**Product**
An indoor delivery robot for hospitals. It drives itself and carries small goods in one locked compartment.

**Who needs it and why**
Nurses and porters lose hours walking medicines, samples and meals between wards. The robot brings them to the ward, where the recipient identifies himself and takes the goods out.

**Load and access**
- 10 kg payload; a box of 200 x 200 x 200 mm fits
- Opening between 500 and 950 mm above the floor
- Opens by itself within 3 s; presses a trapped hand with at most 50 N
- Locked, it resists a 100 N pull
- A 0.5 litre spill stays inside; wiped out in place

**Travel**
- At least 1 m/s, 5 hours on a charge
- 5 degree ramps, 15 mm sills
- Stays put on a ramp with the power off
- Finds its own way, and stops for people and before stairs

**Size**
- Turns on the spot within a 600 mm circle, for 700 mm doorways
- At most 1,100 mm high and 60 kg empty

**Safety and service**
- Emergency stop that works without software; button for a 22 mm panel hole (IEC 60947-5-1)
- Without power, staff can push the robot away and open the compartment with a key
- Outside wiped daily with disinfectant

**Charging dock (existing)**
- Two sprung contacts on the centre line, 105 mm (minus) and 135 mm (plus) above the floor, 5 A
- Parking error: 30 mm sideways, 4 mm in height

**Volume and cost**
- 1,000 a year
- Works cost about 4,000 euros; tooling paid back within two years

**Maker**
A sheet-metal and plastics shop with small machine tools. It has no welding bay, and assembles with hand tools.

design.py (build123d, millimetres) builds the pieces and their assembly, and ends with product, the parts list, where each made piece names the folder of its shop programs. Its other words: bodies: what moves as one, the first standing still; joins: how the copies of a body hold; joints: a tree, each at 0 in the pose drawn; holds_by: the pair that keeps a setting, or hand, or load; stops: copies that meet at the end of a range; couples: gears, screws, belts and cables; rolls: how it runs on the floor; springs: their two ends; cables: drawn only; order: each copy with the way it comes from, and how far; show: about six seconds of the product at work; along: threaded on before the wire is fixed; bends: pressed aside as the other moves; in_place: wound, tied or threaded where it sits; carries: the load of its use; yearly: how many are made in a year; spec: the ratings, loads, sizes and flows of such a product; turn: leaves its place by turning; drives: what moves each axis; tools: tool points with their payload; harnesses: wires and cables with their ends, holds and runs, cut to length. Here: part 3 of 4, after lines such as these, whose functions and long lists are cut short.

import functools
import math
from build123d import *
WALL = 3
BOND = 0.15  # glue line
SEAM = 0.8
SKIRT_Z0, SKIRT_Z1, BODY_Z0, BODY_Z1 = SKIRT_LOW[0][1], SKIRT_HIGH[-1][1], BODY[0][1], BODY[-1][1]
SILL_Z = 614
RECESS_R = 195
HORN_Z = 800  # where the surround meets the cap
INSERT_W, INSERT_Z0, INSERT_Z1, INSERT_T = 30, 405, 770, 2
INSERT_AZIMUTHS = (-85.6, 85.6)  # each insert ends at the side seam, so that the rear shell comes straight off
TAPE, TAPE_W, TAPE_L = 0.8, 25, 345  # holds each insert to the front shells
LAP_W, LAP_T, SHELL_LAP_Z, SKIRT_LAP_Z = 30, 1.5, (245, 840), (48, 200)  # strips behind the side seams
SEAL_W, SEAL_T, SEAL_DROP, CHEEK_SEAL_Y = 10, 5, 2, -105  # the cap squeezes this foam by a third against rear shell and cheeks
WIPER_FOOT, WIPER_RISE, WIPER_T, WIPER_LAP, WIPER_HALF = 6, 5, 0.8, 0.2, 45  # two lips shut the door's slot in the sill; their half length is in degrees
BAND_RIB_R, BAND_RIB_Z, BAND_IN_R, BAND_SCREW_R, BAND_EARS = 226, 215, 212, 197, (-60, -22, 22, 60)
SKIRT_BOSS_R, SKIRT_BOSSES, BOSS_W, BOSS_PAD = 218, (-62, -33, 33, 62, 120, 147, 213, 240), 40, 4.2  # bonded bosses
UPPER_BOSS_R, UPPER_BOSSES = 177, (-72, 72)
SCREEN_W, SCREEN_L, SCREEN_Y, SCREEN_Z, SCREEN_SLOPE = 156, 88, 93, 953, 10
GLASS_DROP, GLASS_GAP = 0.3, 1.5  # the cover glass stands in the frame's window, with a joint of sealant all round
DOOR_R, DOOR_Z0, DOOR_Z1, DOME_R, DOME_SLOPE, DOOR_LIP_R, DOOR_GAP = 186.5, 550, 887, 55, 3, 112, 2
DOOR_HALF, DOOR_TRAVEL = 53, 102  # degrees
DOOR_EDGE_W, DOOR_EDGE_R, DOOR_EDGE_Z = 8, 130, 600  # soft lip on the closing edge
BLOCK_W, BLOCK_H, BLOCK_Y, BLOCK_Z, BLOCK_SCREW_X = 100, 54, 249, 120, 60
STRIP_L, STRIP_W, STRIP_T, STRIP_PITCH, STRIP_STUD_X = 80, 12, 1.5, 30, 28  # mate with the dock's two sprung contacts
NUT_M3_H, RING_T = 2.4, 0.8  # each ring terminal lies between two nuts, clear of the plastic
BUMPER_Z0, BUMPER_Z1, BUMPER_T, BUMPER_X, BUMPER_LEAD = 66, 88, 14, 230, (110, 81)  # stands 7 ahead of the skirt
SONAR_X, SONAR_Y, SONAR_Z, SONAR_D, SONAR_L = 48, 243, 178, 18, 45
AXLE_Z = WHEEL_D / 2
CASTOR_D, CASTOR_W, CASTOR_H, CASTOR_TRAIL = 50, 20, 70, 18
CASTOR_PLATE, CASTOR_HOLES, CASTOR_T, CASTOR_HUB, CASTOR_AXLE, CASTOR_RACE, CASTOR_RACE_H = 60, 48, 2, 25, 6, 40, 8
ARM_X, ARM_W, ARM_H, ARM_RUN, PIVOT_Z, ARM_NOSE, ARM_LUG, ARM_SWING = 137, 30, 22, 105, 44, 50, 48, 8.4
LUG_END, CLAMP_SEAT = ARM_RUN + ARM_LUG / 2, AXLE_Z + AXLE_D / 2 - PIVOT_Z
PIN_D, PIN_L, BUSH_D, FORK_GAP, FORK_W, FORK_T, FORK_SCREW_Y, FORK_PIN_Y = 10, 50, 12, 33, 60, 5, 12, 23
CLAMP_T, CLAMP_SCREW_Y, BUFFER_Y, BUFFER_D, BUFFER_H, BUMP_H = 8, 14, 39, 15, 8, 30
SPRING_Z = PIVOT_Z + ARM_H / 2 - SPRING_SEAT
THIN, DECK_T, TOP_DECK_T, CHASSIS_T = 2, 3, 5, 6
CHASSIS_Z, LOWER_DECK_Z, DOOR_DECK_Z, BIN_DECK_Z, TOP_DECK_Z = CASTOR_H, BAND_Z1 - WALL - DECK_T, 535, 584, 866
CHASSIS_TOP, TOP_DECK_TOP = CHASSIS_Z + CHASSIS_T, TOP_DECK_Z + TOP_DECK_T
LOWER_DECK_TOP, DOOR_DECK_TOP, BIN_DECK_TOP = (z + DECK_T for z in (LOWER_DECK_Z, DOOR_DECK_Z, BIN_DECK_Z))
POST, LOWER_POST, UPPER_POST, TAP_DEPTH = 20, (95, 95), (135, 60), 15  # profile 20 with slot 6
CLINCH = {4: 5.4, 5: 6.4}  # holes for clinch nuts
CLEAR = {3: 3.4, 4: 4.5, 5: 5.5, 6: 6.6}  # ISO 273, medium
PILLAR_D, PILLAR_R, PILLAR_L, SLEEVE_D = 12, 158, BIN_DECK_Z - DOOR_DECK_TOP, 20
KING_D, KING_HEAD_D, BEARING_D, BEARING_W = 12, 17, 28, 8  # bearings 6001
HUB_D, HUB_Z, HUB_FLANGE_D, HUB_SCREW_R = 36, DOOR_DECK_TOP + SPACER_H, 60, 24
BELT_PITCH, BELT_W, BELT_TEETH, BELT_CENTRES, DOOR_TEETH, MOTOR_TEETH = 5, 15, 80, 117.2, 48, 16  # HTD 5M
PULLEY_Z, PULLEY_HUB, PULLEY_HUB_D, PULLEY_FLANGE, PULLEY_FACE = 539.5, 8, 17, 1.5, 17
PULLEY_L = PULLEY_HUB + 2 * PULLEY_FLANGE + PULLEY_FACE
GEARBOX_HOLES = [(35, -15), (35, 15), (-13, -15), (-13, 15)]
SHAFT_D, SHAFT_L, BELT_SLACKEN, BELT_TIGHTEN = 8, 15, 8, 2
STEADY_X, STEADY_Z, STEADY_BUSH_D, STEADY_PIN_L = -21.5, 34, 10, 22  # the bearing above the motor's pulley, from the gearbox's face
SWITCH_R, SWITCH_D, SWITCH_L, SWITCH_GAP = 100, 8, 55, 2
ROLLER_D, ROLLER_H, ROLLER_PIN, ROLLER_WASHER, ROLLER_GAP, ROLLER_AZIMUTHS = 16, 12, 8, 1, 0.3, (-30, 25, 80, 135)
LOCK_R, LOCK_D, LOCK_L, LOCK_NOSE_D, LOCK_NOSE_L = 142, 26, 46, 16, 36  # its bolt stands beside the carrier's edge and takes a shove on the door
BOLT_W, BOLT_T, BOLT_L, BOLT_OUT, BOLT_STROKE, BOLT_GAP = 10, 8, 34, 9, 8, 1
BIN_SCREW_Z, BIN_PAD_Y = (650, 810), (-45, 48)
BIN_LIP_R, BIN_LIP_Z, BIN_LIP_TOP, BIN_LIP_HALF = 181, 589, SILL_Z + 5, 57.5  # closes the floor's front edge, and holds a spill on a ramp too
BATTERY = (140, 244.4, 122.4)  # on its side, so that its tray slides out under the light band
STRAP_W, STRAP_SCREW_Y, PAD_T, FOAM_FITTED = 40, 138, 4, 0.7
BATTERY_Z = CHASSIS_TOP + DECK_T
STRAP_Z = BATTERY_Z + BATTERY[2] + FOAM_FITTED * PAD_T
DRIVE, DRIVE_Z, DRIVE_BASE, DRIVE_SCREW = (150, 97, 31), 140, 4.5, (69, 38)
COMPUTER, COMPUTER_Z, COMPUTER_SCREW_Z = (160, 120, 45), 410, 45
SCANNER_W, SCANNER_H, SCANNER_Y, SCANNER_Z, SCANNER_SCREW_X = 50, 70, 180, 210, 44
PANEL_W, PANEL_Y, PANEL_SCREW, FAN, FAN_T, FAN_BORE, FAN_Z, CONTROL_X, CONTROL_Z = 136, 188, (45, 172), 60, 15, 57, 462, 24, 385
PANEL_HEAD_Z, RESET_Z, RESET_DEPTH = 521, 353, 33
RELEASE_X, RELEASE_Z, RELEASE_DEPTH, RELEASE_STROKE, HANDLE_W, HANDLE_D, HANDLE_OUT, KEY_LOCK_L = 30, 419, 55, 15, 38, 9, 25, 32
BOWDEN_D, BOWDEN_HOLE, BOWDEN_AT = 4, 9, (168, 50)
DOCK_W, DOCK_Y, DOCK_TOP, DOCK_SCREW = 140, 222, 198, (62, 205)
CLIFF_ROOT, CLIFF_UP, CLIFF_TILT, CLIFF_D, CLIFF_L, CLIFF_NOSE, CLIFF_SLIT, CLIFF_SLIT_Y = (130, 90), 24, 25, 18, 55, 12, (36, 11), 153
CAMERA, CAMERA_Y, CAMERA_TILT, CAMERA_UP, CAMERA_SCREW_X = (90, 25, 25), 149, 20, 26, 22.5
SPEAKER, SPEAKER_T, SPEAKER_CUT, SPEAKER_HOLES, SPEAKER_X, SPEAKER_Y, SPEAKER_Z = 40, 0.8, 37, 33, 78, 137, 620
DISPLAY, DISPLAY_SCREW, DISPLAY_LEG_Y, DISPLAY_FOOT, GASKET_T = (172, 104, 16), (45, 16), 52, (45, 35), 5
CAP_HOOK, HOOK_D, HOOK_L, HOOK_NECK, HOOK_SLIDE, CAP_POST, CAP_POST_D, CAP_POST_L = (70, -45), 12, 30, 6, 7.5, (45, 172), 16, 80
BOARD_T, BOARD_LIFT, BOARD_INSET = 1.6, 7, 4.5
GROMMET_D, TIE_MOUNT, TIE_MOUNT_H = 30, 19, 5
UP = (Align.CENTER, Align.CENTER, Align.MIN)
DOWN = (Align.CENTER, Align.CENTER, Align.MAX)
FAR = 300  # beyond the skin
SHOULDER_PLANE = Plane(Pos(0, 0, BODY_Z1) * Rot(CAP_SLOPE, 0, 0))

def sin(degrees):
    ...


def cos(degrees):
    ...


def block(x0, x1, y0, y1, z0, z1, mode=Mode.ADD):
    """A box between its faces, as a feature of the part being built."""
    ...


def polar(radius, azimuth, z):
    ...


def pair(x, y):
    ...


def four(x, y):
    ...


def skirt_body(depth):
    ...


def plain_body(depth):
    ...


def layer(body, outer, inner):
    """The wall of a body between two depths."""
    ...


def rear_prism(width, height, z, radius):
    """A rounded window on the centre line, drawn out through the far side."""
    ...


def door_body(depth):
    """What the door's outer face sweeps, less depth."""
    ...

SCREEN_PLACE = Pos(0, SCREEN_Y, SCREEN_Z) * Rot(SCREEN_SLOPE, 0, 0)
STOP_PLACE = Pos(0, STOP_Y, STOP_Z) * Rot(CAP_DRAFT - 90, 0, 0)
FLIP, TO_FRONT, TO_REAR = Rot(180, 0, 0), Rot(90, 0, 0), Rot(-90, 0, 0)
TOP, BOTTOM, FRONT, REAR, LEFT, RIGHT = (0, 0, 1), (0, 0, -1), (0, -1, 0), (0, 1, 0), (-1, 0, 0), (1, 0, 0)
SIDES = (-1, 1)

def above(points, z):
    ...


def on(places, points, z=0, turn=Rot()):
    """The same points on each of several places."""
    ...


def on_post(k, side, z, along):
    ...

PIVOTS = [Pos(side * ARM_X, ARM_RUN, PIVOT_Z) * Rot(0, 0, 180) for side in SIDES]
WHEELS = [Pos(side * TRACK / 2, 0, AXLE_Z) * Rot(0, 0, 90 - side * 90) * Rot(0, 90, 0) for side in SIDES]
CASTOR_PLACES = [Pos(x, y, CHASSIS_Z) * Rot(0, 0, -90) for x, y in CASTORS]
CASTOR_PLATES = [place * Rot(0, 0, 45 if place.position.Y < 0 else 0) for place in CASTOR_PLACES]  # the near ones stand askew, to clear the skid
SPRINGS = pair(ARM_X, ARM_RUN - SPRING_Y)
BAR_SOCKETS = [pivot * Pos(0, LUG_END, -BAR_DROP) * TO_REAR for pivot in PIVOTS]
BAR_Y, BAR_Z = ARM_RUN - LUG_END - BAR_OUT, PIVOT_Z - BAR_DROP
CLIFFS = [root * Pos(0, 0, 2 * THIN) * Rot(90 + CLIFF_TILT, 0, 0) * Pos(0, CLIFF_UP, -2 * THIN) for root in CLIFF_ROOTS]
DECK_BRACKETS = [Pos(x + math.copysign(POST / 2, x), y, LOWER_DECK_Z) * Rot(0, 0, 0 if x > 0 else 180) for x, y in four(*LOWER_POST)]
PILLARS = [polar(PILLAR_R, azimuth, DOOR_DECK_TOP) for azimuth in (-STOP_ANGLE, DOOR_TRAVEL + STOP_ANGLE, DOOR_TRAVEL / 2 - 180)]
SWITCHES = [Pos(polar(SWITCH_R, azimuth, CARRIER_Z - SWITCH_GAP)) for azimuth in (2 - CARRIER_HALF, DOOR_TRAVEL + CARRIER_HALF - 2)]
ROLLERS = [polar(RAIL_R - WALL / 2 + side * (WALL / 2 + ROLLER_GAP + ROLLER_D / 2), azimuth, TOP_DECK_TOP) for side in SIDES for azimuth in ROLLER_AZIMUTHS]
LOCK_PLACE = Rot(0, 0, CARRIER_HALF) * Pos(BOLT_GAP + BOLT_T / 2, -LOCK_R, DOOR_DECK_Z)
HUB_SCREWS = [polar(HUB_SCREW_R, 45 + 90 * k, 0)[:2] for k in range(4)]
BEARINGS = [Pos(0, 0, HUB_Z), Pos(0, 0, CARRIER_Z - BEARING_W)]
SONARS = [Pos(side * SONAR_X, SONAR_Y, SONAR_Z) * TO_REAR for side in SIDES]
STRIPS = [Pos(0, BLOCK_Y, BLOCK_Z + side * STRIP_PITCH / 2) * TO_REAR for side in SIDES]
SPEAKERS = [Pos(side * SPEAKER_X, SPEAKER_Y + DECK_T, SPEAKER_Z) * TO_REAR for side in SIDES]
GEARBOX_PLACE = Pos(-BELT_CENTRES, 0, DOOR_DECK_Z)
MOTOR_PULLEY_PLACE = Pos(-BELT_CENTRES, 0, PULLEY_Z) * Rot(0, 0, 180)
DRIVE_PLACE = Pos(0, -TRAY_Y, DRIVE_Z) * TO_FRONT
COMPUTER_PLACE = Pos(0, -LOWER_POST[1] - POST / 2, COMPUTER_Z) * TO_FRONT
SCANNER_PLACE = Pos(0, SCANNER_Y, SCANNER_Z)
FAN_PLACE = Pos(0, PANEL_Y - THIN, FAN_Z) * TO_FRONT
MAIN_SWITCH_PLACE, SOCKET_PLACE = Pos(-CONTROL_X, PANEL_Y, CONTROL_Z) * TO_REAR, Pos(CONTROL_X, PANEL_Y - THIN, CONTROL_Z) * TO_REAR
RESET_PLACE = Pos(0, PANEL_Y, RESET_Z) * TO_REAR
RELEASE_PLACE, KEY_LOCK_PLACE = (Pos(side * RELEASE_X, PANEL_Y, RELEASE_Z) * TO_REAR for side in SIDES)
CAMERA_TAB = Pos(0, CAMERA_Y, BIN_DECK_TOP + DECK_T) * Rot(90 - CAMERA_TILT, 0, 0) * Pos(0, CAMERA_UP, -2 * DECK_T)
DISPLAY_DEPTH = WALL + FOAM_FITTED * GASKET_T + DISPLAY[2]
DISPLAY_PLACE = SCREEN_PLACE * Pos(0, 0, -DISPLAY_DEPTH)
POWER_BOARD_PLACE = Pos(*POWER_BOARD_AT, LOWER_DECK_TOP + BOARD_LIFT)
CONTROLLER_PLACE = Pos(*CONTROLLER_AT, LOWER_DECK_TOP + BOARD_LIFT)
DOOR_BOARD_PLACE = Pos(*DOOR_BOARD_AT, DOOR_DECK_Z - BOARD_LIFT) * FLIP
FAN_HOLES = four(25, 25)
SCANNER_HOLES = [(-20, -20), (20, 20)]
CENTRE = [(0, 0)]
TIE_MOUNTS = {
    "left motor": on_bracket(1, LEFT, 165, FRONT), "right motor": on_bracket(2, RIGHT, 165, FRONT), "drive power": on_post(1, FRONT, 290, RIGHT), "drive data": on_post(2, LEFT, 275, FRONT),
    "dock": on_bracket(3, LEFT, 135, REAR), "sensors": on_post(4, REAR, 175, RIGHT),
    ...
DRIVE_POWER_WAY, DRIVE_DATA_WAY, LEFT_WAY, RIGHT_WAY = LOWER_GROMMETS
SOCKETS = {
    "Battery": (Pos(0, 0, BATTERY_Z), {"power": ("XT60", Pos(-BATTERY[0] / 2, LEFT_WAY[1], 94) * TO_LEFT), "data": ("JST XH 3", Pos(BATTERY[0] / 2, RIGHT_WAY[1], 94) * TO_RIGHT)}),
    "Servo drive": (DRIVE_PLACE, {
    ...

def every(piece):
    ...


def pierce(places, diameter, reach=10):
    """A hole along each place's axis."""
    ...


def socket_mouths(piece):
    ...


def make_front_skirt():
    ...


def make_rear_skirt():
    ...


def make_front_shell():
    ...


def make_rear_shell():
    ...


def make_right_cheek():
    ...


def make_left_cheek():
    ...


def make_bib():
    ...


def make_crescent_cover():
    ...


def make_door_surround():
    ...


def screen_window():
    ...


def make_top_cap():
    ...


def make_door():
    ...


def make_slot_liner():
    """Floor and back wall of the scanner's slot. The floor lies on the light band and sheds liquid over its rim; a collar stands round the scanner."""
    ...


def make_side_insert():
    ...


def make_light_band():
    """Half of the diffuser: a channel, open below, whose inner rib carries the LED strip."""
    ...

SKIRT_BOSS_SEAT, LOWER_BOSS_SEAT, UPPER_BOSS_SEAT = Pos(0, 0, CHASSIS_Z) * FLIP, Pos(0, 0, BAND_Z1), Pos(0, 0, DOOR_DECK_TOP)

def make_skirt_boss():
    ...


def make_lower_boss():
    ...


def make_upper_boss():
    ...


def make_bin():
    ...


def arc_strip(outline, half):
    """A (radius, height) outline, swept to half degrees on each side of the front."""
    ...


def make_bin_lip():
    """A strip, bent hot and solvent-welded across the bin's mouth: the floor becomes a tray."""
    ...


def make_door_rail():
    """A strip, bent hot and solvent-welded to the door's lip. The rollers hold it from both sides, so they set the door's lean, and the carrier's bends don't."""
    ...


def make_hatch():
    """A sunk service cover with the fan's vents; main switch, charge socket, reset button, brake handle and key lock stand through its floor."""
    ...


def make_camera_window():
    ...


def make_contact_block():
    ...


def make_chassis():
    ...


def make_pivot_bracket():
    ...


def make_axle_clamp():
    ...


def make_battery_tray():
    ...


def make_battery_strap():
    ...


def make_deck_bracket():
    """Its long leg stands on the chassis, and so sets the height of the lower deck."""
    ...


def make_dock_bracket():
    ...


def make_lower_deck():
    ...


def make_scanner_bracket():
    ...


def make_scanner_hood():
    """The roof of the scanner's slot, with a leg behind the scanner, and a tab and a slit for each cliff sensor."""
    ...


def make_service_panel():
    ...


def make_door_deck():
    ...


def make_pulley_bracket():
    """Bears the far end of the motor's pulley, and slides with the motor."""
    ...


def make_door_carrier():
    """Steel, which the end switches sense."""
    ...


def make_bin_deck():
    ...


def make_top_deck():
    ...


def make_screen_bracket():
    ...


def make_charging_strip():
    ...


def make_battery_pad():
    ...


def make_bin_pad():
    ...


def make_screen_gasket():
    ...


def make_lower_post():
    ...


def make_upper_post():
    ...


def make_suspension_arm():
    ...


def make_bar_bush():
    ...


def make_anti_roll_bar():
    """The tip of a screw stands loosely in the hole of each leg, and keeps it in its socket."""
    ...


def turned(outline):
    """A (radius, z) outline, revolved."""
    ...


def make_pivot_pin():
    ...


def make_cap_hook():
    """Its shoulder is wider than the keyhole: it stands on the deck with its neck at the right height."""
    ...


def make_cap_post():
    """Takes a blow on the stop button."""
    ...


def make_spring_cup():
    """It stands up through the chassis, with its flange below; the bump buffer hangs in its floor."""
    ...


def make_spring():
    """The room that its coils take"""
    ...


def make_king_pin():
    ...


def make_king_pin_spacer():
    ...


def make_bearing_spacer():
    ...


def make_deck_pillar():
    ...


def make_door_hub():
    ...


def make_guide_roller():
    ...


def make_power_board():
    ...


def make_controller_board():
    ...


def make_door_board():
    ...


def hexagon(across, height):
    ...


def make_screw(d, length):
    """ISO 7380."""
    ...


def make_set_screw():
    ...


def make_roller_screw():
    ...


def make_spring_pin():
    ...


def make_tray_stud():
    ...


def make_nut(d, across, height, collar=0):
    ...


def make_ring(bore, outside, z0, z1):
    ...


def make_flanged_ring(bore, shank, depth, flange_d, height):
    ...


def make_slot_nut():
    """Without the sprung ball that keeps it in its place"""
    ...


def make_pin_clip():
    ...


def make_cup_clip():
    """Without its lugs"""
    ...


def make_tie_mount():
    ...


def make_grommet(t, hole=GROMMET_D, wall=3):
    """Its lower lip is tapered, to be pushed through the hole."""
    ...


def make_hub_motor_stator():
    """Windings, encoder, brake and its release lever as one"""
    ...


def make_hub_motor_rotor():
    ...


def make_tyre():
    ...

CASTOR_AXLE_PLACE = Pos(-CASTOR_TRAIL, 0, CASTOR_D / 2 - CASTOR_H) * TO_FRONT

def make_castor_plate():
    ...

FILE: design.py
def make_castor_fork():
    top = -CASTOR_T - CASTOR_RACE_H
    with BuildPart() as fork:
        with BuildSketch(Plane.YZ):  # a crown and two legs
            with Locations((0, top - CASTOR_H)):
                RectangleRounded(CASTOR_HUB + 2 * CASTOR_T, 2 * CASTOR_H, 5)
                RectangleRounded(CASTOR_HUB, 2 * CASTOR_H - 2 * CASTOR_T, 3, mode=Mode.SUBTRACT)
        extrude(amount=CASTOR_D, both=True)
        with BuildSketch(Plane.XZ):
            with Locations((-CASTOR_TRAIL, CASTOR_D / 2 - CASTOR_H)):
                Circle(8)
            with Locations((0, top - CASTOR_RACE_H / 2)):
                Rectangle(CASTOR_RACE, CASTOR_RACE_H)
            make_hull()
        extrude(amount=CASTOR_D, both=True, mode=Mode.INTERSECT)
        with Locations((0, 0, top)):  # lower race
            Cone(CASTOR_RACE / 2 - 0.5, 18.4, 4, align=UP)
            Cylinder(4.1, 10, mode=Mode.SUBTRACT)
        with Locations(CASTOR_AXLE_PLACE):
            Cylinder(CASTOR_AXLE / 2, CASTOR_HUB + 2 * CASTOR_T)
        for turn in (Rot(), FLIP):  # bolt head and nut
            add(CASTOR_AXLE_PLACE * turn * Pos(0, 0, CASTOR_HUB / 2 + CASTOR_T) * hexagon(10, 4))
    return fork.part


def make_castor_wheel():
    with BuildPart() as wheel:
        with Locations(CASTOR_AXLE_PLACE):
            Cylinder(CASTOR_D / 2, CASTOR_W)
        fillet(wheel.edges().filter_by(GeomType.CIRCLE), 3.2)
        for d, depth in ((38, 0.6), (33, 6)):
            pierce([CASTOR_AXLE_PLACE * Pos(0, 0, side * CASTOR_W / 2) for side in SIDES], d, depth)
        with Locations(CASTOR_AXLE_PLACE):
            Cylinder(7.4, CASTOR_HUB - 0.4)
        pierce([CASTOR_AXLE_PLACE], CASTOR_AXLE + 0.2, CASTOR_HUB)
    return wheel.part


def make_battery():
    with BuildPart() as battery:
        Box(*BATTERY, align=UP)
        fillet(battery.edges(), 5)
        socket_mouths("Battery")
    return battery.part


def make_servo_drive():
    with BuildPart() as drive:
        Box(*DRIVE[:2], DRIVE_BASE, align=UP)
        Box(DRIVE[0] - 26, *DRIVE[1:], align=UP)
        pierce(above(four(*DRIVE_SCREW), 0), CLEAR[4])
        socket_mouths("Servo drive")
    return drive.part


def make_computer():
    with BuildPart() as computer:
        Box(*COMPUTER, align=DOWN)
        Box(2 * LOWER_POST[0] + POST, COMPUTER[1], DECK_T, align=UP)
        with Locations((0, -35, DECK_T)):  # cooling fins
            with GridLocations(10, 0, 15, 1):
                Box(2, 46, 12, align=UP)
        pierce(above(four(LOWER_POST[0], COMPUTER_SCREW_Z), 0), CLEAR[5])
        with Locations(*[COMPUTER_PLACE.inverse() * spot for spot in every("Aerial")]):  # SMA sockets
            Cylinder(3.175, 6, align=UP)
        socket_mouths("Navigation computer")
    return computer.part


def make_aerial():
    with BuildPart() as aerial:
        Cylinder(5, 26, align=UP)
        with Locations(Pos(0, 0, 20) * TO_REAR):
            Cone(4.5, 3, 85, align=UP)
        Cylinder(3.175, 7, align=UP, mode=Mode.SUBTRACT)
    return aerial.part


def make_laser_scanner():
    with BuildPart() as scanner:
        with BuildSketch():
            RectangleRounded(SCANNER_W, SCANNER_W, 4)
        extrude(amount=35)
        with Locations((0, 0, 35)):
            Cone(23, 20, SCANNER_H - 35, align=UP)
        block(-18, 18, -SCANNER_W / 2, -12, 35, 56)  # sockets, in the blind sector
        pierce(above(SCANNER_HOLES, 0), 3, 6)
        socket_mouths("Laser scanner")
    return scanner.part


def make_depth_camera():
    with BuildPart() as camera:
        with BuildSketch():
            RectangleRounded(*CAMERA[:2], 8)
        extrude(amount=-CAMERA[2])
        pierce(above([(-30, 0), (-10, 0), (20, 0), (33, 0)], -CAMERA[2]), 9, 1)
        pierce(above(pair(CAMERA_SCREW_X, 0), 0), 3, 4)
        socket_mouths("Depth camera")
    return camera.part


def make_touch_panel():
    with BuildPart() as panel:
        with BuildSketch():
            RectangleRounded(*DISPLAY[:2], 4)
        extrude(amount=DISPLAY[2])
        with BuildSketch():  # display and cover glass
            RectangleRounded(SCREEN_W, SCREEN_L, 1)
        extrude(amount=DISPLAY_DEPTH - GLASS_DROP)
        pierce(above(four(*DISPLAY_SCREW), 0), 3, 6)
        socket_mouths("Touch panel")
    return panel.part


def make_screen_joint():
    with BuildPart() as joint:
        with BuildSketch(Plane(SCREEN_PLACE).offset(-WALL)):
            Rectangle(*DISPLAY[:2])
            RectangleRounded(SCREEN_W, SCREEN_L, 1, mode=Mode.SUBTRACT)
        extrude(amount=WALL - GLASS_DROP)
        add(screen_window(), mode=Mode.INTERSECT)
    return joint.part


def make_speaker():
    """Frame, magnet and cone as one"""
    with BuildPart() as speaker:
        with BuildSketch():
            RectangleRounded(SPEAKER, SPEAKER, 3)
            with GridLocations(SPEAKER_HOLES, SPEAKER_HOLES, 2, 2):
                Circle(1.6, mode=Mode.SUBTRACT)
        extrude(amount=SPEAKER_T)
        add(turned([(0, -18), (15, -18), (15, -8), (16.5, -8), (17.9, 0), (19.5, 0), (19.5, 2.3), (0, 2.3)]))  # magnet, basket and edge
        with Locations((0, 0, 2.3)):
            Cone(6, 15, 7, align=DOWN, mode=Mode.SUBTRACT)
    return speaker.part


FAN_HUB, FAN_STRUT = 29, 2.4


def make_fan_frame():
    with BuildPart() as frame:
        with BuildSketch():
            RectangleRounded(FAN, FAN, 4.2)
            Circle(FAN_BORE / 2, mode=Mode.SUBTRACT)
            with Locations(*FAN_HOLES):
                Circle(2.15, mode=Mode.SUBTRACT)
        extrude(amount=FAN_T)
        Cylinder(FAN_HUB / 2, FAN_STRUT, align=UP)
        with PolarLocations(21.25, 3, -90):  # struts
            Box(15.5, 3.8, FAN_STRUT, align=UP)
        block(-1.25, 1.25, -FAN, 1 - FAN_HUB / 2, 0, 1.25, Mode.SUBTRACT)  # channel for the leads
    return frame.part


def make_fan_rotor():
    low, high, tip = FAN_STRUT + 0.4, FAN_T - 0.5, FAN_BORE / 2 - 0.82
    with BuildPart() as blade:
        for r, lean in ((FAN_HUB / 2 - 0.6, 48), (tip + 2, 28)):
            half = 0.47 * (high - low - 0.8) / sin(lean)
            with BuildSketch(Plane((r, 0, (low + high) / 2), (0, cos(lean), sin(lean)), RIGHT)):
                with BuildLine():
                    for thick in (0, 0.9):
                        ThreePointArc((-half, 0), (0, 0.14 * half + thick), (half, 0))
                make_face()
        loft()
        add(make_ring(0, 2 * tip, low, high), mode=Mode.INTERSECT)
    with BuildPart() as rotor:
        add(make_ring(0, FAN_HUB, low, high))
        fillet(rotor.edges().group_by(Axis.Z)[-1], 0.04 * FAN_HUB)
        with PolarLocations(0, 7):
            add(blade.part)
    return rotor.part


def make_main_switch():
    with BuildPart() as switch:
        Box(25, 32, 2, align=UP)
        Box(22, 30, 20, align=DOWN)
        with Locations(Pos(0, 0, 2) * Rot(10, 0, 0)):  # rocker
            Box(18, 24, 7)
        with BuildSketch(Plane.YZ):  # catches
            Polygon((-15, -8), (15, -8), (15.6, -THIN), (-15.6, -THIN), align=None)
        extrude(amount=4, both=True)
    return switch.part


def make_charge_socket():
    with BuildPart() as socket:
        add(turned([(0, -7.5), (8, -7.5), (8, -2.5), (9.5, -2.5), (9.5, 0), (8, 0), (8, 11.5), (6.6, 11.5), (6.6, 0), (0, 0)]))
        with Locations(*above(pair(3.8, 0), -12)):  # pins and solder cups
            Cylinder(1, 20, align=UP)
    return socket.part


def make_reset_button():
    with BuildPart() as button:
        add(turned([(0, -26), (7, -26), (7, -15), (8, -15), (8, 0), (9, 0), (9, 1.2), (8.2, 2), (6, 2), (6, 2.3), (0, 2.3)]))
        with Locations(*above(pair(4, 0), -RESET_DEPTH)):  # solder tabs
            Box(0.5, 2.8, 8, align=UP)
    return button.part


def make_brake_release():
    with BuildPart() as body:
        add(turned([(0, -RELEASE_DEPTH), (7, -RELEASE_DEPTH), (7, -15), (8, -15), (8, 0), (9, 0), (9, 2), (3.1, 2), (3.1, -35), (0, -35)]))
    return body.part


def make_brake_handle():
    with BuildPart() as handle:
        with Locations((0, 0, HANDLE_OUT)):
            Cylinder(HANDLE_D / 2, HANDLE_W, rotation=(0, 90, 0))
        fillet(handle.edges().filter_by(GeomType.CIRCLE), 3)
        add(make_ring(0, 6, -35, HANDLE_OUT))
    return handle.part


def make_key_lock():
    with BuildPart() as lock:
        add(turned([(0, -KEY_LOCK_L), (7, -KEY_LOCK_L), (7, -15), (8, -15), (8, 0), (9, 0), (9, 1.5), (8, 2.5), (0, 2.5)]))
        block(-0.8, 0.8, -3.5, 3.5, -12, 3, Mode.SUBTRACT)  # keyway
    return lock.part


def make_door_lock():
    with BuildPart() as lock:
        Cylinder(LOCK_D / 2, LOCK_L, align=DOWN)
        Cylinder(LOCK_NOSE_D / 2, LOCK_NOSE_L, align=UP)
        with Locations((0, 0, LOCK_NOSE_L)):
            Box(BOLT_T + 0.2, BOLT_W + 0.2, BOLT_L - BOLT_OUT + BOLT_STROKE, align=DOWN, mode=Mode.SUBTRACT)
    return lock.part


def make_door_bolt():
    """The carrier presses it down by its bevel as the door shuts."""
    top = LOCK_NOSE_L + BOLT_OUT
    with BuildPart() as bolt:
        with BuildSketch(Plane.XZ):
            Polygon(*pair(BOLT_T / 2, top - BOLT_L), (BOLT_T / 2, top - BOLT_T + 1), (1 - BOLT_T / 2, top), (-BOLT_T / 2, top), align=None)
        extrude(amount=BOLT_W / 2, both=True)
    return bolt.part


STOP_RISE, STOP_TRAVEL, STOP_DEPTH, STOP_BLOCK = 39, 5, 47, (10, 38)


def make_stop_body():
    with BuildPart() as body:
        Cylinder(14.75, 11, align=UP)
        fillet(body.edges().group_by(Axis.Z)[-1], 1.2)
        Cylinder(11, 13, align=DOWN)
        pierce([Pos(0, 0, 11)], 18.34, STOP_TRAVEL + 1)
    return body.part


def make_stop_head():
    with BuildPart() as head:
        add(make_ring(0, 30, 20, STOP_RISE))
        fillet(head.edges().group_by(Axis.Z)[-1], 9.5)
        fillet(head.edges().group_by(Axis.Z)[0], 1.5)
        add(make_ring(0, 18.04, 10.2, 20))
        with BuildSketch(Plane.XY.offset(STOP_RISE)):  # the way to turn it
            for turn in (0, 120, 240):
                SlotArc(CenterArc((0, 0), 5.7, turn, 60), 1.05)
            with PolarLocations(5.7, 3):
                RegularPolygon(2.1, 3, rotation=30)
        extrude(amount=-0.7, mode=Mode.SUBTRACT)
    return head.part


def make_stop_ring():
    with BuildPart() as ring:
        add(make_ring(22, 29, -8, -2))
        with PolarLocations(14.5, 12):
            Hole(1.45)
    return ring.part


def make_stop_contacts():
    width, length = STOP_BLOCK
    with BuildPart() as contacts:
        with BuildSketch(Plane.XY.offset(-13)):  # coupling
            RectangleRounded(29.5, 29.5, 2)
        extrude(amount=-6)
        with Locations(*above(pair(width / 2, 0), -STOP_DEPTH)):
            Box(width - 0.3, length, STOP_DEPTH - 19, align=UP)
        with Locations(*above(four(width / 2, length / 2), 8 - STOP_DEPTH)):  # wire entries
            Box(4.5, 12, 4.5, mode=Mode.SUBTRACT)
        pierce(above(four(width / 2, length / 2 - 5), -STOP_DEPTH), 6.5, 1.5)  # terminal screws
    return contacts.part

def make_led_strip():
    with BuildPart() as strip:
        add(turned([(BAND_RIB_R - 0.2, BAND_RIB_Z + 3), (BAND_RIB_R + 2, BAND_RIB_Z + 3), (BAND_RIB_R + 2, BAND_RIB_Z + 13), (BAND_RIB_R - 0.05, BAND_RIB_Z + 13)]))
        block(-FAR, FAR, -FAR, -10, 0, BODY_Z1, Mode.INTERSECT)
    return strip.part


def make_insert_tape():
    with BuildPart() as tape:
        add(layer(plain_body, -TAPE, 0))
        with Locations((FAR, 0, (INSERT_Z0 + INSERT_Z1) / 2)):
            Box(FAR, TAPE_W, TAPE_L, mode=Mode.INTERSECT)
    return tape.part


def make_lap_strip(body, heights):
    with BuildPart() as strip:
        add(layer(body, WALL + BOND, WALL + BOND + LAP_T))
        block(0, FAR, -LAP_W / 2, LAP_W / 2, *heights, Mode.INTERSECT)
    return strip.part


def make_cap_seal():
    with BuildPart() as seal:
        add(layer(plain_body, WALL, WALL + SEAL_T))
        block(-FAR, FAR, -SEAM / 2, FAR, BODY_Z1 - SEAL_DROP - SEAL_W, BODY_Z1 - SEAL_DROP, Mode.INTERSECT)
    return seal.part


def make_cheek_seal(side):
    with BuildPart() as seal:
        add(layer(plain_body, WALL, WALL + SEAL_T))
        block(0, side * FAR, CHEEK_SEAL_Y, -SEAM / 2, HORN_Z, BODY_Z1, Mode.INTERSECT)
        split(bisect_by=SHOULDER_PLANE.offset(-SEAL_DROP), keep=Keep.BOTTOM)
        split(bisect_by=SHOULDER_PLANE.offset(-SEAL_DROP - SEAL_W), keep=Keep.TOP)
    return seal.part


def make_wiper(root, door_face, rim):
    """Its foot sticks to the wall at the root's radius, and its lip is drawn as the shut door bends it aside.

    Free, each lip reaches 4.5 from its wall: with the door open the inner one overhangs the outer, and they shed into the bin and over the sill."""
    way, top = math.copysign(1, door_face - root), rim + WIPER_RISE
    back, tip = root + way * WIPER_T, door_face + way * WIPER_LAP
    outline = [(root, rim - WIPER_FOOT), (back, rim - WIPER_FOOT), (back, rim), (tip, top), (tip - way * WIPER_T, top), (root, rim)]
    return arc_strip(outline, WIPER_HALF)  # its ends are cut on the slant, to lead the door in


def make_door_edge():
    with BuildPart() as edge:
        add(layer(door_body, 0, WALL))
        with Locations(Rot(0, 0, -DOOR_HALF) * Pos(0, -DOOR_EDGE_R, DOOR_EDGE_Z)):
            Box(DOOR_EDGE_W, FAR, FAR, align=(Align.MAX, Align.MAX, Align.MIN), mode=Mode.INTERSECT)
    return edge.part


def make_bumper():
    with BuildPart() as bumper:
        add(layer(skirt_body, -BUMPER_T, -BOND))
        add(rear_prism(2 * BUMPER_X, BUMPER_Z1 - BUMPER_Z0, (BUMPER_Z0 + BUMPER_Z1) / 2, 5), mode=Mode.INTERSECT)
    return bumper.part


def make_door_motor():
    with BuildPart() as motor:
        block(-18, 40, -20, 20, -33, 0)
        fillet(motor.edges().filter_by(Axis.Z), 3)
        Cylinder(6.5, 1, align=UP)
        with Locations((22, 0, -33)):  # motor and encoder
            Cylinder(16, 62, align=DOWN)
        pierce(above(GEARBOX_HOLES, 0), 4, 6)
        add(make_flanged_ring(0, 8.1, 30, 8.1, 2), mode=Mode.SUBTRACT)
        add(make_ring(0, 28.4, -20.1, -11.9), mode=Mode.SUBTRACT)
    return motor.part


def make_door_motor_shaft():
    with BuildPart() as shaft:
        add(make_ring(0, SHAFT_D, -29, SHAFT_L))
        add(make_ring(0, 28, -20, -12))  # output gear
        block(-5, -3, -4, 4, 3, SHAFT_L, Mode.SUBTRACT)
    return shaft.part


def pitch_radius(teeth):
    return teeth * BELT_PITCH / (2 * math.pi)


def toothed_rim(teeth):
    tip = pitch_radius(teeth) - 0.57
    with BuildPart() as rim:
        with BuildSketch(Plane.XY.offset(PULLEY_HUB + PULLEY_FLANGE)):
            Circle(tip)
            with PolarLocations(tip - 0.55, teeth):
                Circle(1.6, mode=Mode.SUBTRACT)
        extrude(amount=PULLEY_FACE)
        with Locations((0, 0, PULLEY_HUB), (0, 0, PULLEY_L - PULLEY_FLANGE)):
            Cylinder(round(tip + 2), PULLEY_FLANGE, align=UP)
    return rim.part


def make_motor_pulley():
    with BuildPart() as pulley:
        add(toothed_rim(MOTOR_TEETH))
        Cylinder(PULLEY_HUB_D / 2, PULLEY_HUB, align=UP)
        Hole(SHAFT_D / 2 + 0.01)
        with Locations(*[Rot(0, 0, turn) * Pos(0, 0, PULLEY_HUB / 2) * Rot(0, 90, 0) for turn in (0, 90)]):
            Cylinder(2, PULLEY_HUB_D, align=UP, mode=Mode.SUBTRACT)
    return pulley.part


def make_door_pulley():
    with BuildPart() as pulley:
        add(toothed_rim(DOOR_TEETH))
        Hole(HUB_D / 2)
        with Locations(*HUB_SCREWS):
            Hole(2)
    return pulley.part


def make_belt():
    """From its back to the land between its teeth; the teeth are left out"""
    big, small = pitch_radius(DOOR_TEETH), pitch_radius(MOTOR_TEETH)
    slant = math.degrees(math.asin((big - small) / BELT_CENTRES))
    with BuildPart() as belt:
        with BuildSketch():
            for grow, mode in ((1.17, Mode.ADD), (-0.57, Mode.SUBTRACT)):
                (ax, ay), (bx, by) = [(x - (r + grow) * sin(slant), (r + grow) * cos(slant)) for x, r in ((0, big), (-BELT_CENTRES, small))]
                with BuildLine():
                    ThreePointArc((ax, -ay), (big + grow, 0), (ax, ay))
                    Line((ax, ay), (bx, by))
                    ThreePointArc((bx, by), (-BELT_CENTRES - small - grow, 0), (bx, -by))
                    Line((bx, -by), (ax, -ay))
                make_face(mode=mode)
        extrude(amount=BELT_W / 2, both=True)
    return belt.part


def copies(places, shape):
    return [place * shape for place in places]


def around(azimuths, seat):
    return [Rot(0, 0, azimuth - 90) * seat for azimuth in azimuths]


if __name__ == "__main__":
    here, both_ways = Location(), [Rot(0, 0, 0), Rot(0, 0, 180)]
    assembly = Compound(children=[
        here * make_chassis(),  # Chassis-1
        *copies(CASTOR_PLATES, make_castor_plate()),  # Castor plate
        *copies(CASTOR_PLACES, make_castor_fork()),  # Castor fork
        *copies(CASTOR_PLACES, make_castor_wheel()),  # Castor wheel
        *copies(PIVOTS, make_pivot_bracket()),  # Pivot bracket
        *copies(PIVOTS, make_suspension_arm()),  # Suspension arm
        *copies(on(PIVOTS, CENTRE, 0, Rot(0, 90, 0)), make_pivot_pin()),  # Pivot pin
        *copies(on(PIVOTS, [(0, ARM_RUN)], CLAMP_SEAT), make_axle_clamp()),  # Axle clamp
        *copies(WHEELS, make_hub_motor_stator()),  # Hub motor stator
        *copies(WHEELS, make_hub_motor_rotor()),  # Hub motor rotor
        *copies(WHEELS, make_tyre()),  # Tyre
        Pos(0, BAR_Y, BAR_Z) * make_anti_roll_bar(),  # Anti roll bar-1
        *copies(on(BAR_SOCKETS, CENTRE, 0, FLIP), make_bar_bush()),  # Bar bush
        *copies(above(SPRINGS, SPRING_Z), make_spring()),  # Spring
        *copies(above(SPRINGS, CHASSIS_Z), make_spring_cup()),  # Spring cup
        here * make_battery_tray(),  # Battery tray-1
        Pos(0, 0, BATTERY_Z) * make_battery(),  # Battery-1
        Pos(0, 0, STRAP_Z - PAD_T) * make_battery_pad(),  # Battery pad-1
        Pos(0, 0, STRAP_Z) * make_battery_strap(),  # Battery strap-1
        DRIVE_PLACE * make_servo_drive(),  # Servo drive-1
        here * make_dock_bracket(),  # Dock bracket-1
        Pos(0, DOCK_Y, BLOCK_Z) * TO_REAR * make_contact_block(),  # Contact block-1
        *copies(STRIPS, make_charging_strip()),  # Charging strip
        *copies(SONARS, make_ring(0, SONAR_D, -SONAR_L, 0)),  # Ultrasonic sensor
        *copies(CLIFFS, make_ring(0, CLIFF_D, CLIFF_NOSE - CLIFF_L, CLIFF_NOSE)),  # Cliff sensor
        *copies(above(four(*LOWER_POST), CHASSIS_TOP), make_lower_post()),  # Lower post
        *copies(DECK_BRACKETS, make_deck_bracket()),  # Deck bracket
        here * make_lower_deck(),  # Lower deck-1
        POWER_BOARD_PLACE * make_power_board(),  # Power board-1
        CONTROLLER_PLACE * make_controller_board(),  # Controller board-1
        COMPUTER_PLACE * make_computer(),  # Navigation computer-1
        here * make_scanner_bracket(),  # Scanner bracket-1
        SCANNER_PLACE * make_laser_scanner(),  # Laser scanner-1
        here * make_slot_liner(),  # Slot liner-1
        here * make_scanner_hood(),  # Scanner hood-1
        here * make_service_panel(),  # Service panel-1
        FAN_PLACE * Rot(0, 0, -90) * make_fan_frame(),  # Fan frame-1
        FAN_PLACE * make_fan_rotor(),  # Fan rotor-1
        MAIN_SWITCH_PLACE * make_main_switch(),  # Main switch-1
        SOCKET_PLACE * make_charge_socket(),  # Charge socket-1
        RESET_PLACE * make_reset_button(),  # Reset button-1
        RELEASE_PLACE * make_brake_release(),  # Brake release-1
        RELEASE_PLACE * make_brake_handle(),  # Brake handle-1
        KEY_LOCK_PLACE * make_key_lock(),  # Key lock-1
        *copies([SOCKET_PLACE * Pos(0, 0, THIN), *on([RESET_PLACE, RELEASE_PLACE, KEY_LOCK_PLACE], CENTRE, -THIN, FLIP)], make_nut(16, 18, 2)),  # Socket nut
        here * make_door_deck(),  # Door deck-1
        DOOR_BOARD_PLACE * make_door_board(),  # Door board-1
        GEARBOX_PLACE * make_door_motor(),  # Door motor-1
        GEARBOX_PLACE * make_door_motor_shaft(),  # Door motor shaft-1
        MOTOR_PULLEY_PLACE * make_motor_pulley(),  # Motor pulley-1
        GEARBOX_PLACE * Pos(0, 0, SHAFT_L + 1) * make_ring(0, SHAFT_D, 0, STEADY_PIN_L),  # Pulley pin-1
        GEARBOX_PLACE * make_pulley_bracket(),  # Pulley bracket-1
        GEARBOX_PLACE * Pos(0, 0, STEADY_Z) * FLIP * make_flanged_ring(SHAFT_D + 0.05, STEADY_BUSH_D, 4.5, 15, 1),  # Pulley bush-1
        Pos(0, 0, PULLEY_Z) * make_door_pulley(),  # Door pulley-1
        Pos(0, 0, PULLEY_Z + PULLEY_HUB + PULLEY_FLANGE + PULLEY_FACE / 2) * make_belt(),  # Belt-1
        Pos(0, 0, HUB_Z) * make_king_pin(),  # King pin-1
        Pos(0, 0, DOOR_DECK_TOP) * make_king_pin_spacer(),  # King pin spacer-1
        Pos(0, 0, HUB_Z + BEARING_W) * make_bearing_spacer(),  # Bearing spacer-1
        *copies(BEARINGS, make_ring(KING_D, 17.1, 0, BEARING_W)),  # Bearing inner ring
        *copies(BEARINGS, make_ring(17.3, BEARING_D, 0, BEARING_W)),  # Bearing outer ring
        Pos(0, 0, HUB_Z) * make_door_hub(),  # Door hub-1
        here * make_door_carrier(),  # Door carrier-1
        here * make_door(),  # Door-1
        here * make_door_rail(),  # Door rail-1
        here * make_door_edge(),  # Door edge-1
        LOCK_PLACE * make_door_lock(),  # Door lock-1
        LOCK_PLACE * make_door_bolt(),  # Door bolt-1
        LOCK_PLACE * Pos(0, 0, DECK_T) * make_nut(LOCK_NOSE_D, 22, 5),  # Door lock nut-1
        *copies(SWITCHES, make_ring(0, SWITCH_D, -SWITCH_L, 0)),  # End switch
        *copies(above(PILLARS, DOOR_DECK_TOP), make_deck_pillar()),  # Deck pillar
        *copies(above(PILLARS[:2], DOOR_DECK_TOP), make_ring(PILLAR_D, SLEEVE_D, 0, PILLAR_L)),  # Stop sleeve
        here * make_bin_deck(),  # Bin deck-1
        CAMERA_TAB * make_depth_camera(),  # Depth camera-1
        *copies(SPEAKERS, make_speaker()),  # Speaker
        *copies(above(four(*UPPER_POST), BIN_DECK_TOP), make_upper_post()),  # Upper post
        *copies([Pos(0, y, BIN_DECK_TOP) for y in BIN_PAD_Y], make_bin_pad()),  # Bin pad
        here * make_bin(),  # Bin-1
        here * make_bin_lip(),  # Bin lip-1
        here * make_wiper(BIN_LIP_R, DOOR_R - WALL, BIN_LIP_TOP),  # Inner wiper-1
        here * make_wiper(RECESS_R - 2 * WALL - BOND, DOOR_R, SILL_Z),  # Outer wiper-1
        here * make_top_deck(),  # Top deck-1
        *copies(above(ROLLERS, TOP_DECK_TOP + ROLLER_WASHER + 0.1), make_guide_roller()),  # Guide roller
        here * make_screen_bracket(),  # Screen bracket-1
        DISPLAY_PLACE * make_touch_panel(),  # Touch panel-1
        DISPLAY_PLACE * Pos(0, 0, DISPLAY[2]) * make_screen_gasket(),  # Screen gasket-1
        *copies(above(pair(*CAP_HOOK), TOP_DECK_TOP), make_cap_hook()),  # Cap hook
        *copies(above(pair(*CAP_POST), TOP_DECK_TOP), make_cap_post()),  # Cap post
        here * make_top_cap(),  # Top cap-1
        here * make_screen_joint(),  # Screen joint-1
        STOP_PLACE * make_stop_body(),  # Emergency stop body-1
        STOP_PLACE * make_stop_head(),  # Emergency stop head-1
        STOP_PLACE * Pos(0, 0, 2 - WALL) * make_stop_ring(),  # Emergency stop ring-1
        STOP_PLACE * Rot(0, 0, 90) * make_stop_contacts(),  # Emergency stop contacts-1
        *copies(both_ways, make_light_band()),  # Light band
        *copies(both_ways, make_led_strip()),  # LED strip
        here * make_front_skirt(),  # Front skirt-1
        here * make_rear_skirt(),  # Rear skirt-1
        *copies(around(SKIRT_BOSSES, SKIRT_BOSS_SEAT), make_skirt_boss()),  # Skirt boss
        here * make_bumper(),  # Bumper-1
        here * make_front_shell(),  # Front shell-1
        *copies(around(BAND_EARS[::3], LOWER_BOSS_SEAT), make_lower_boss()),  # Lower boss
        *copies(around(UPPER_BOSSES, UPPER_BOSS_SEAT), make_upper_boss()),  # Upper boss
        here * make_door_surround(),  # Door surround-1
        here * make_bib(),  # Bib-1
        here * make_crescent_cover(),  # Crescent cover-1
        here * make_left_cheek(),  # Left cheek-1
        here * make_right_cheek(),  # Right cheek-1
        *copies(around(INSERT_AZIMUTHS, here), make_side_insert()),  # Side insert
        *copies(around(INSERT_AZIMUTHS, here), make_insert_tape()),  # Insert tape
        *copies(both_ways[::-1], make_lap_strip(plain_body, SHELL_LAP_Z)),  # Shell lap
        *copies(both_ways[::-1], make_lap_strip(skirt_body, SKIRT_LAP_Z)),  # Skirt lap
        here * make_cap_seal(),  # Cap seal-1
        here * make_cheek_seal(-1),  # Left cheek seal-1
        here * make_cheek_seal(1),  # Right cheek seal-1
        here * make_rear_shell(),  # Rear shell-1
        here * make_camera_window(),  # Camera window-1
        here * make_hatch(),  # Hatch-1
        *copies(every("Screw M6x8"), make_screw(6, 8)),  # Screw M6x8
        *copies(every("Screw M6x16"), make_screw(6, 16)),  # Screw M6x16
        *copies(every("Screw M5x8"), make_screw(5, 8)),  # Screw M5x8
        *copies(every("Screw M5x12"), make_screw(5, 12)),  # Screw M5x12
        *copies(every("Screw M4x8"), make_screw(4, 8)),  # Screw M4x8
        *copies(every("Screw M4x10"), make_screw(4, 10)),  # Screw M4x10
        *copies(every("Screw M4x12"), make_screw(4, 12)),  # Screw M4x12
        *copies(every("Screw M4x16"), make_screw(4, 16)),  # Screw M4x16
        *copies(every("Screw M3x6"), make_screw(3, 6)),  # Screw M3x6
        *copies(every("Slot nut"), make_slot_nut()),  # Slot nut
        *copies(every("Clinch nut M4"), make_flanged_ring(4, CLINCH[4], 0.9, 7.9, 2)),  # Clinch nut M4
        *copies(every("Clinch nut M5"), make_flanged_ring(5, CLINCH[5], 0.9, 8.7, 2)),  # Clinch nut M5
        *copies(every("Board standoff"), make_ring(3, 4.2, 0, BOARD_LIFT + DECK_T)),  # Board standoff
        *copies(every("Insert M4"), make_ring(4, 5, -6, 0)),  # Insert M4
        *copies(every("Strip stud"), make_ring(0, 3, 0, 12)),  # Strip stud
        *copies(every("Drive stud"), make_ring(0, 4, 0, 15)),  # Drive stud
        *copies(every("Fan stud"), make_ring(0, 4, 0, 25)),  # Fan stud
        *copies(every("Lock nut M4"), make_nut(4, 7, 3.2, 1.8)),  # Lock nut M4
        *copies(every("Nut M3"), make_nut(3, 5.5, NUT_M3_H)),  # Nut M3
        *copies(every("Tray stud"), make_tray_stud()),  # Tray stud
        *copies(every("Cup clip"), make_cup_clip()),  # Cup clip
        *copies(every("Bracket pin"), make_spring_pin()),  # Bracket pin
        *copies(every("Bump buffer"), make_flanged_ring(0, 4, 6, BUFFER_D, BUMP_H)),  # Bump buffer
        *copies(every("Washer M5"), make_ring(5.3, 10, 0, ROLLER_WASHER)),  # Washer M5
        *copies(every("Roller screw"), make_roller_screw()),  # Roller screw
        *copies(every("Buffer"), make_flanged_ring(0, 4, 6, BUFFER_D, BUFFER_H)),  # Buffer
        *copies(every("Pivot bush"), make_flanged_ring(PIN_D + 0.04, BUSH_D, 9, 18, 1)),  # Pivot bush
        *copies(every("Pin clip"), make_pin_clip()),  # Pin clip
        *copies(every("Set screw"), make_set_screw()),  # Set screw
        *copies(every("Switch nut"), make_nut(SWITCH_D, 13, 4)),  # Switch nut
        *copies(every("Sensor nut"), make_nut(SONAR_D, 24, 4)),  # Sensor nut
        *copies(every("Grommet"), make_grommet(DECK_T)),  # Grommet
        *copies(every("Top grommet"), make_grommet(TOP_DECK_T)),  # Top grommet
        *copies(every("Small grommet"), make_grommet(DECK_T, BOWDEN_HOLE, 1.5)),  # Small grommet
        *copies([place.location for _, place in TIE_MOUNTS.values()], make_tie_mount()),  # Tie mount
        *copies(every("Aerial"), make_aerial()),  # Aerial
    ])


# ---------------------------------------------------------------- wiring
VOLTS = 25.6
CAN_NETS = ("CANH", "CANL", "GND")
DOOR_RAIL, BRAKE_RAIL, COMPUTER_RAIL = "+24V_DOOR", "+24V_BRAKE", "+24V_COMPUTER"
LINK_NETS = (DOOR_RAIL, "GND", "+5V", "GND", "+5V", "DRIVE_ON1", "CHARGE_ON", "DRIVE_SENSE", "DOCK_SENSE", "STOP_SENSE", "BRAKE_OFF", "DRIVE_ON2", "BETWEEN_SENSE", "EDGE_OK", "ENABLE")
DRIVE_NETS, COMPUTER_NETS, LOCK_NETS = (*CAN_NETS, "ENABLE"), (COMPUTER_RAIL, None, "GND"), (DOOR_RAIL, "LOCK")
BRAKE_NETS, RESET_NETS, BRAKE_AMPS, LOCK_AMPS = (BRAKE_RAIL, None, "BRAKE"), ("SET", "HELD", "HELD", "LATCH"), 0.35, 0.2
CLIFF_NETS = (DOOR_RAIL, "CLIFF1", "GND", DOOR_RAIL, "CLIFF2", "GND")
HEAD_NETS = ("+12V", "GND", "+12V", "STOP1", "+12V", "STOP2")
DOOR_NETS = (DOOR_RAIL, "GND", "CANH", "CANL")
DOOR_MOTOR_NETS = ("MOTOR1", "GND", "ENC_A", "ENC_B", "+3V3", "MOTOR2")
HUB_MOTOR_CORES = [*[(phase, f"{colour} 1 mm2", 6.5) for phase, colour in zip("UVW", ("yellow", "green", "blue"))],
                   *[(net, colour, 0.05) for net, colour in zip(("5V", "0V", "ENC_A", "ENC_B", "HALL_U", "HALL_V", "HALL_W"), ("red", "black", "white", "grey", "orange", "brown", "violet"))]]
HANDS = {"left": 1, "right": 2}
BASE_BUILT, FRAME_BUILT = "@service panel", "@top deck"


def on_board(board, ref):
    return {"board": f"{board} board-1", "ref": ref}


def on_unit(copy, by, at, out, row=RIGHT, **more):
    return {"on": copy, "by": by, "at": tuple(at), "out": tuple(out), "row": row, **more}


def in_socket(piece, use):
    place, sockets = SOCKETS[piece]
    mouth = Plane(place * sockets[use][1])
    return on_unit(f"{piece}-1", sockets[use][0], mouth.origin, mouth.z_dir, tuple(mouth.x_dir))


def tie(post, side, z, lift=3):
    """A cable tie round a lower post; the bundle runs up that side of it."""
    host, place = on_post(post, side, z, TOP)
    return {"tie": host, "at": tuple(place.offset(lift).origin), "along": TOP}


def tied(mount, lift=2.5):
    place = TIE_MOUNTS[mount][1]
    return {"tie": f"Tie mount-{list(TIE_MOUNTS).index(mount) + 1}", "at": tuple(place.offset(TIE_MOUNT_H + lift).origin), "along": tuple(place.x_dir)}


def through(grommet, dx, dy, *heights):
    return [(grommet[0] + dx, grommet[1] + dy, z) for z in heights]


def leads(a, b, nets, size, amps, first=1):
    """Wires from the pins of a, counted from first, to the pins of b in turn."""
    others = iter(("yellow", "green", "white", "blue", "orange", "grey", "brown", "violet", "pink", "yellow"))
    used = [(pin, net) for pin, net in enumerate(nets, first) if net]
    return [[net, f"{a}.{pin}", f"{b}.{k}", f"{size} {'black' if net == 'GND' else 'red' if net[0] == '+' or amps > 3 else next(others)}", amps] for k, (pin, net) in enumerate(used, 1)]


def link(name, after, a, b, way, holds=None, cover=None, wires=(), cable=None):
    """A harness of one run."""
    run = ["a", *way, "b"]
    return {"name": name, "after": after, "ends": {"a": a, "b": b}, "holds": holds or {}, "runs": [{"via": run, "cover": cover} if cover else run],
            **({"cables": [{**cable, "from": "a", "to": "b"}]} if cable else {"wires": leads("a", "b", *wires)})}


def hub_motor_lead(hand, side, brake_length):
    k, way = HANDS[hand], (DRIVE_POWER_WAY, DRIVE_DATA_WAY)[side > 0]
    return {"name": f"{hand.title()} hub motor", "after": BASE_BUILT,
            "ends": {"motor": on_unit(f"Hub motor stator-{k}", "lead", (side * (ARM_X - ARM_W / 2), 0, AXLE_Z), (-side, 0, 0), REAR), "drive": in_socket("Servo drive", hand),
                     "brake": {**on_board("Power", f"J{10 + k}"), "keyed": "both brakes' sockets are wired alike"}},
            "holds": {"t": tied(f"{hand} motor", 4.4)},
            "runs": [["motor", 290, (side * 84, -8, 115), (side * 100, -48, 158), "t", 83, "drive"], {"via": ["t", brake_length, (side * 90, -140, 200), *through(way, side * 8, 0, 225, 245), "brake"], "cover": "twisted"}],
            "wires": [[net, f"motor.{len(HUB_MOTOR_CORES) + core}", f"brake.{BRAKE_NETS.index(net) + 1}", f"AWG24 flex {colour}", BRAKE_AMPS] for core, net, colour in ((1, BRAKE_RAIL, "red"), (2, "BRAKE", "blue"))],
            "cables": [{"kind": "10x0.14 screened robot cable", "d": 7, "from": "motor", "to": "drive",
                        "cores": [[f"{hand} {net}", str(pin), str(pin), colour, amps] for pin, (net, colour, amps) in enumerate(HUB_MOTOR_CORES, 1)]}]}


def stop_plug(way, **more):
    """One half of the plug pair that is tied behind the bin."""
    return on_unit(tied("stop")["tie"], "JST SM 4", tied("stop", 3.5)["at"], way, **more)


# Rails
#   25.6 V, 16 A: battery, 20 A fuse and main switch, on AWG12. Charged with 5 A through diodes and a 7.5 A fuse, from the strips (relay K3) or the socket.
#   Drive: from the main switch through relays K1 and K2 in series, each with its own output of the controller, which reads the rail behind each for a welded contact before it starts.
#   Wheels, 12 A: from the drive rail through a 15 A fuse, on AWG14.   Door, its lock and the cliff sensors, 1 A: through a 2 A fuse.
#   24 V, 3.3 A: 5 A fuse; both converters, and behind it the computer (2 A fuse) and the brakes (1.5 A fuse).   12 V, 1.3 A and 5 V, 1.2 A: converters on the power board.
# Stop chain, with no firmware in it
#   Each contact of the stop button feeds one relay's coil through a pole of the self-holding relay K5. The button, the bumper or the brake handle drops K5,
#   and with it the drive's enable, the brakes' coils, K1, K2 and the precharge. Only a fresh press of the reset button sets it again.
# Loads
#   Hub motors with their encoders and Hall sensors: servo drive, harnesses Left and Right hub motor.
#   Their brakes: power board, the same harnesses. They close when the stop chain opens or the supply fails, and hold 1.5 times 60 kg on 9 degrees.
#     The handle on the service panel lifts them by two Bowden cables, with or without power, and stays out when it is twisted.
#   Door motor and encoder: DRV8871 and inputs of the door board, harness Door motor. End switches: door board, harnesses Shut and Open switch.
#   Door lock: its MOSFET, harness Door lock. The key lock on the service panel draws the bolt by a Bowden cable; without power the door is pushed by hand.
#   Scanner: power board and computer, harnesses Scanner power and data. Depth camera: computer, harness Camera.
#   Ultrasonic sensors and bumper: controller, harness Sensors. Cliff sensors: controller, harness Cliff. LED strips: its MOSFET, harness Light.
#   Stop button and touch panel: power board, harnesses Head and Stop button. Speakers: the panel's amplifier. Fan, reset button and brake handle: power board, harness Service panel.
HARNESSES = [
    hub_motor_lead("left", -1, 240),
    hub_motor_lead("right", 1, 320),
    link("Battery", BASE_BUILT, {**on_board("Power", "J1"), "keyed": "male socket; the main switch's is female"}, {**in_socket("Battery", "power"), "keyed": "red shrink sleeve", "after": "@cap"},
         [190, (-125, 45, 295), *through(LEFT_WAY, 3, -4, 245, 215)], cover="braid", wires=(("GND", "BAT"), "AWG12 silicone", 16)),
    link("Battery data", BASE_BUILT, on_board("Controller", "J8"), in_socket("Battery", "data"),
         [180, (128, 35, 270), *through(RIGHT_WAY, -4, -6, 245, 215)], cover="twisted", wires=(CAN_NETS, "AWG26", 0.05)),
    link("Drive power", BASE_BUILT, on_board("Power", "J3"), in_socket("Servo drive", "power"),
         [115, (-148, -85, 292), "t", 130, *through(DRIVE_POWER_WAY, 2, 0, 240)], {"t": tied("drive power", 3.9)}, "braid", (("GND", "WHEELS"), "AWG14 silicone", 12)),
    link("Drive data", BASE_BUILT, on_board("Controller", "J2"), in_socket("Servo drive", "data"),
         [55, "t", 130, *through(DRIVE_DATA_WAY, 0, 0, 240)], {"t": tied("drive data", 1.4)}, "twisted", (DRIVE_NETS, "AWG26", 0.05)),
    link("Board link", BASE_BUILT, on_board("Power", "J10"), on_board("Controller", "J1"), [120, (16, -10, 292)], cover="ties", wires=(LINK_NETS, "AWG24", 1)),
    link("Computer power", BASE_BUILT, on_board("Power", "J9"), in_socket("Navigation computer", "power"), [160], cover="twisted", wires=(COMPUTER_NETS, "AWG22", 1)),
    link("Computer bus", BASE_BUILT, on_board("Controller", "J3"), in_socket("Navigation computer", "bus"), [140], cover="twisted", wires=(CAN_NETS, "AWG24", 0.05)),
    link("Scanner power", BASE_BUILT, on_board("Power", "J7"), in_socket("Laser scanner", "power"),
         [145, (-30, 70, 272), (-10, 135, 258)], cover="twisted", wires=(("+12V", "GND"), "AWG24", 0.35)),
    link("Scanner data", BASE_BUILT, in_socket("Navigation computer", "scanner"), in_socket("Laser scanner", "data"), [220], cable={"kind": "Cat6", "d": 4}),
    {"name": "Dock", "after": BASE_BUILT,
     "ends": {"board": on_board("Power", "J4"),
              **{pole: on_unit(f"Strip stud-{2 * k + 1}", "ring M3", (strip * Pos(-STRIP_STUD_X, 0, -WALL - NUT_M3_H)).position, RIGHT, FRONT) for k, (pole, strip) in enumerate(zip(("minus", "plus"), STRIPS))}},
     "holds": {"t": tied("dock", 2.7), "y": {"at": (-8, 195, BLOCK_Z), "along": REAR}},
     "runs": [{"via": ["board", 245, (-105, 62, 285), *through(LEFT_WAY, -4, 6, 245, 215), "t", 160, (-70, 155, 125), "y"], "cover": "braid"}, ["y", 60, (-6, 228, 107), "minus"], ["y", 60, (-6, 228, 133), "plus"]],
     "wires": [*leads("board", "plus", ["DOCK"], "AWG18 silicone", 5), *leads("board", "minus", ["GND"], "AWG18 silicone", 5, 2)]},

    {"name": "Sensors", "after": BASE_BUILT,
     "ends": {**{f"port {k}": on_board("Controller", f"J{4 + k}") for k in (1, 2, 3)},
              **{f"sonar {k}": on_unit(f"Ultrasonic sensor-{k}", "JST PH 4", (place * Pos(0, 0, -SONAR_L)).position, FRONT) for k, place in enumerate(SONARS, 1)},
              "bumper": on_unit("Bumper-1", "JST PH 2", (BUMPER_LEAD[0], 216, BUMPER_LEAD[1]), FRONT, TOP)},
     "holds": {"y": {"at": (105, 42, 290), "along": REAR}, "t": tied("sensors")},
     "runs": [["port 1", 60, "y"], ["port 2", 55, "y"], ["port 3", 55, "y"], {"via": ["y", 175, *through(RIGHT_WAY, -3, 6, 245, 215), "t"], "cover": "braid"},
              {"via": ["t", 205, (40, 145, 165), (-25, 160, 172), "sonar 1"], "cover": "twisted"}, {"via": ["t", 130, "sonar 2"], "cover": "twisted"}, {"via": ["t", 180, (108, 160, 120), "bumper"], "cover": "twisted"}],
     "wires": [*[wire for k in (1, 2) for wire in leads(f"port {k}", f"sonar {k}", ("+5V", f"TRIG{k}", f"ECHO{k}", "GND"), "AWG24", 0.02)], *leads("port 3", "bumper", ("BUMPER", "GND"), "AWG26", 0.01)]},
    {"name": "Cliff", "after": BASE_BUILT,
     "ends": {"board": on_board("Controller", "J10"),
              **{hand: on_unit(f"Cliff sensor-{k}", "lead", (CLIFFS[k - 1] * Pos(0, 0, CLIFF_NOSE - CLIFF_L)).position, -Plane(CLIFFS[k - 1]).z_dir) for hand, k in HANDS.items()}},
     "holds": {"t": tied("cliff", 1.9), "across": tied("left cliff", 1.9)},
     "runs": [{"via": ["board", 135, "right"], "cover": "sleeve"}, {"via": ["board", 215, (125, -40, 380), "t", 135, "across", 180, (-125, -10, 375), "left"], "cover": "sleeve"}],
     "wires": [wire for hand, k in HANDS.items() for wire in leads("board", hand, CLIFF_NETS[3 * k - 3:3 * k], "AWG26", 0.02, 3 * k - 2)]},
    {"name": "Light", "after": BASE_BUILT,
     "ends": {"board": on_board("Controller", "J9"),
              **{f"strip {k}": on_unit(f"LED strip-{k}", "lead", polar(BAND_RIB_R + 1, 90 + side * 5, BAND_RIB_Z + 3), BOTTOM, REAR) for k, side in enumerate(SIDES, 1)}},
     "holds": {"y": tied("light", 1.8)},
     "runs": [{"via": ["board", 200, (143, 30, 275), *through(RIGHT_WAY, 7, -1, 245, 220), (155, 40, 208), "y"], "cover": "ties"}, ["y", 75, (215, -12, 204), "strip 1"], ["y", 65, (215, 19, 204), "strip 2"]],
     "wires": [wire for k in (1, 2) for wire in leads("board", f"strip {k}", ("+5V", "LIGHT"), "AWG24 silicone", 0.5, 2 * k - 1)]},
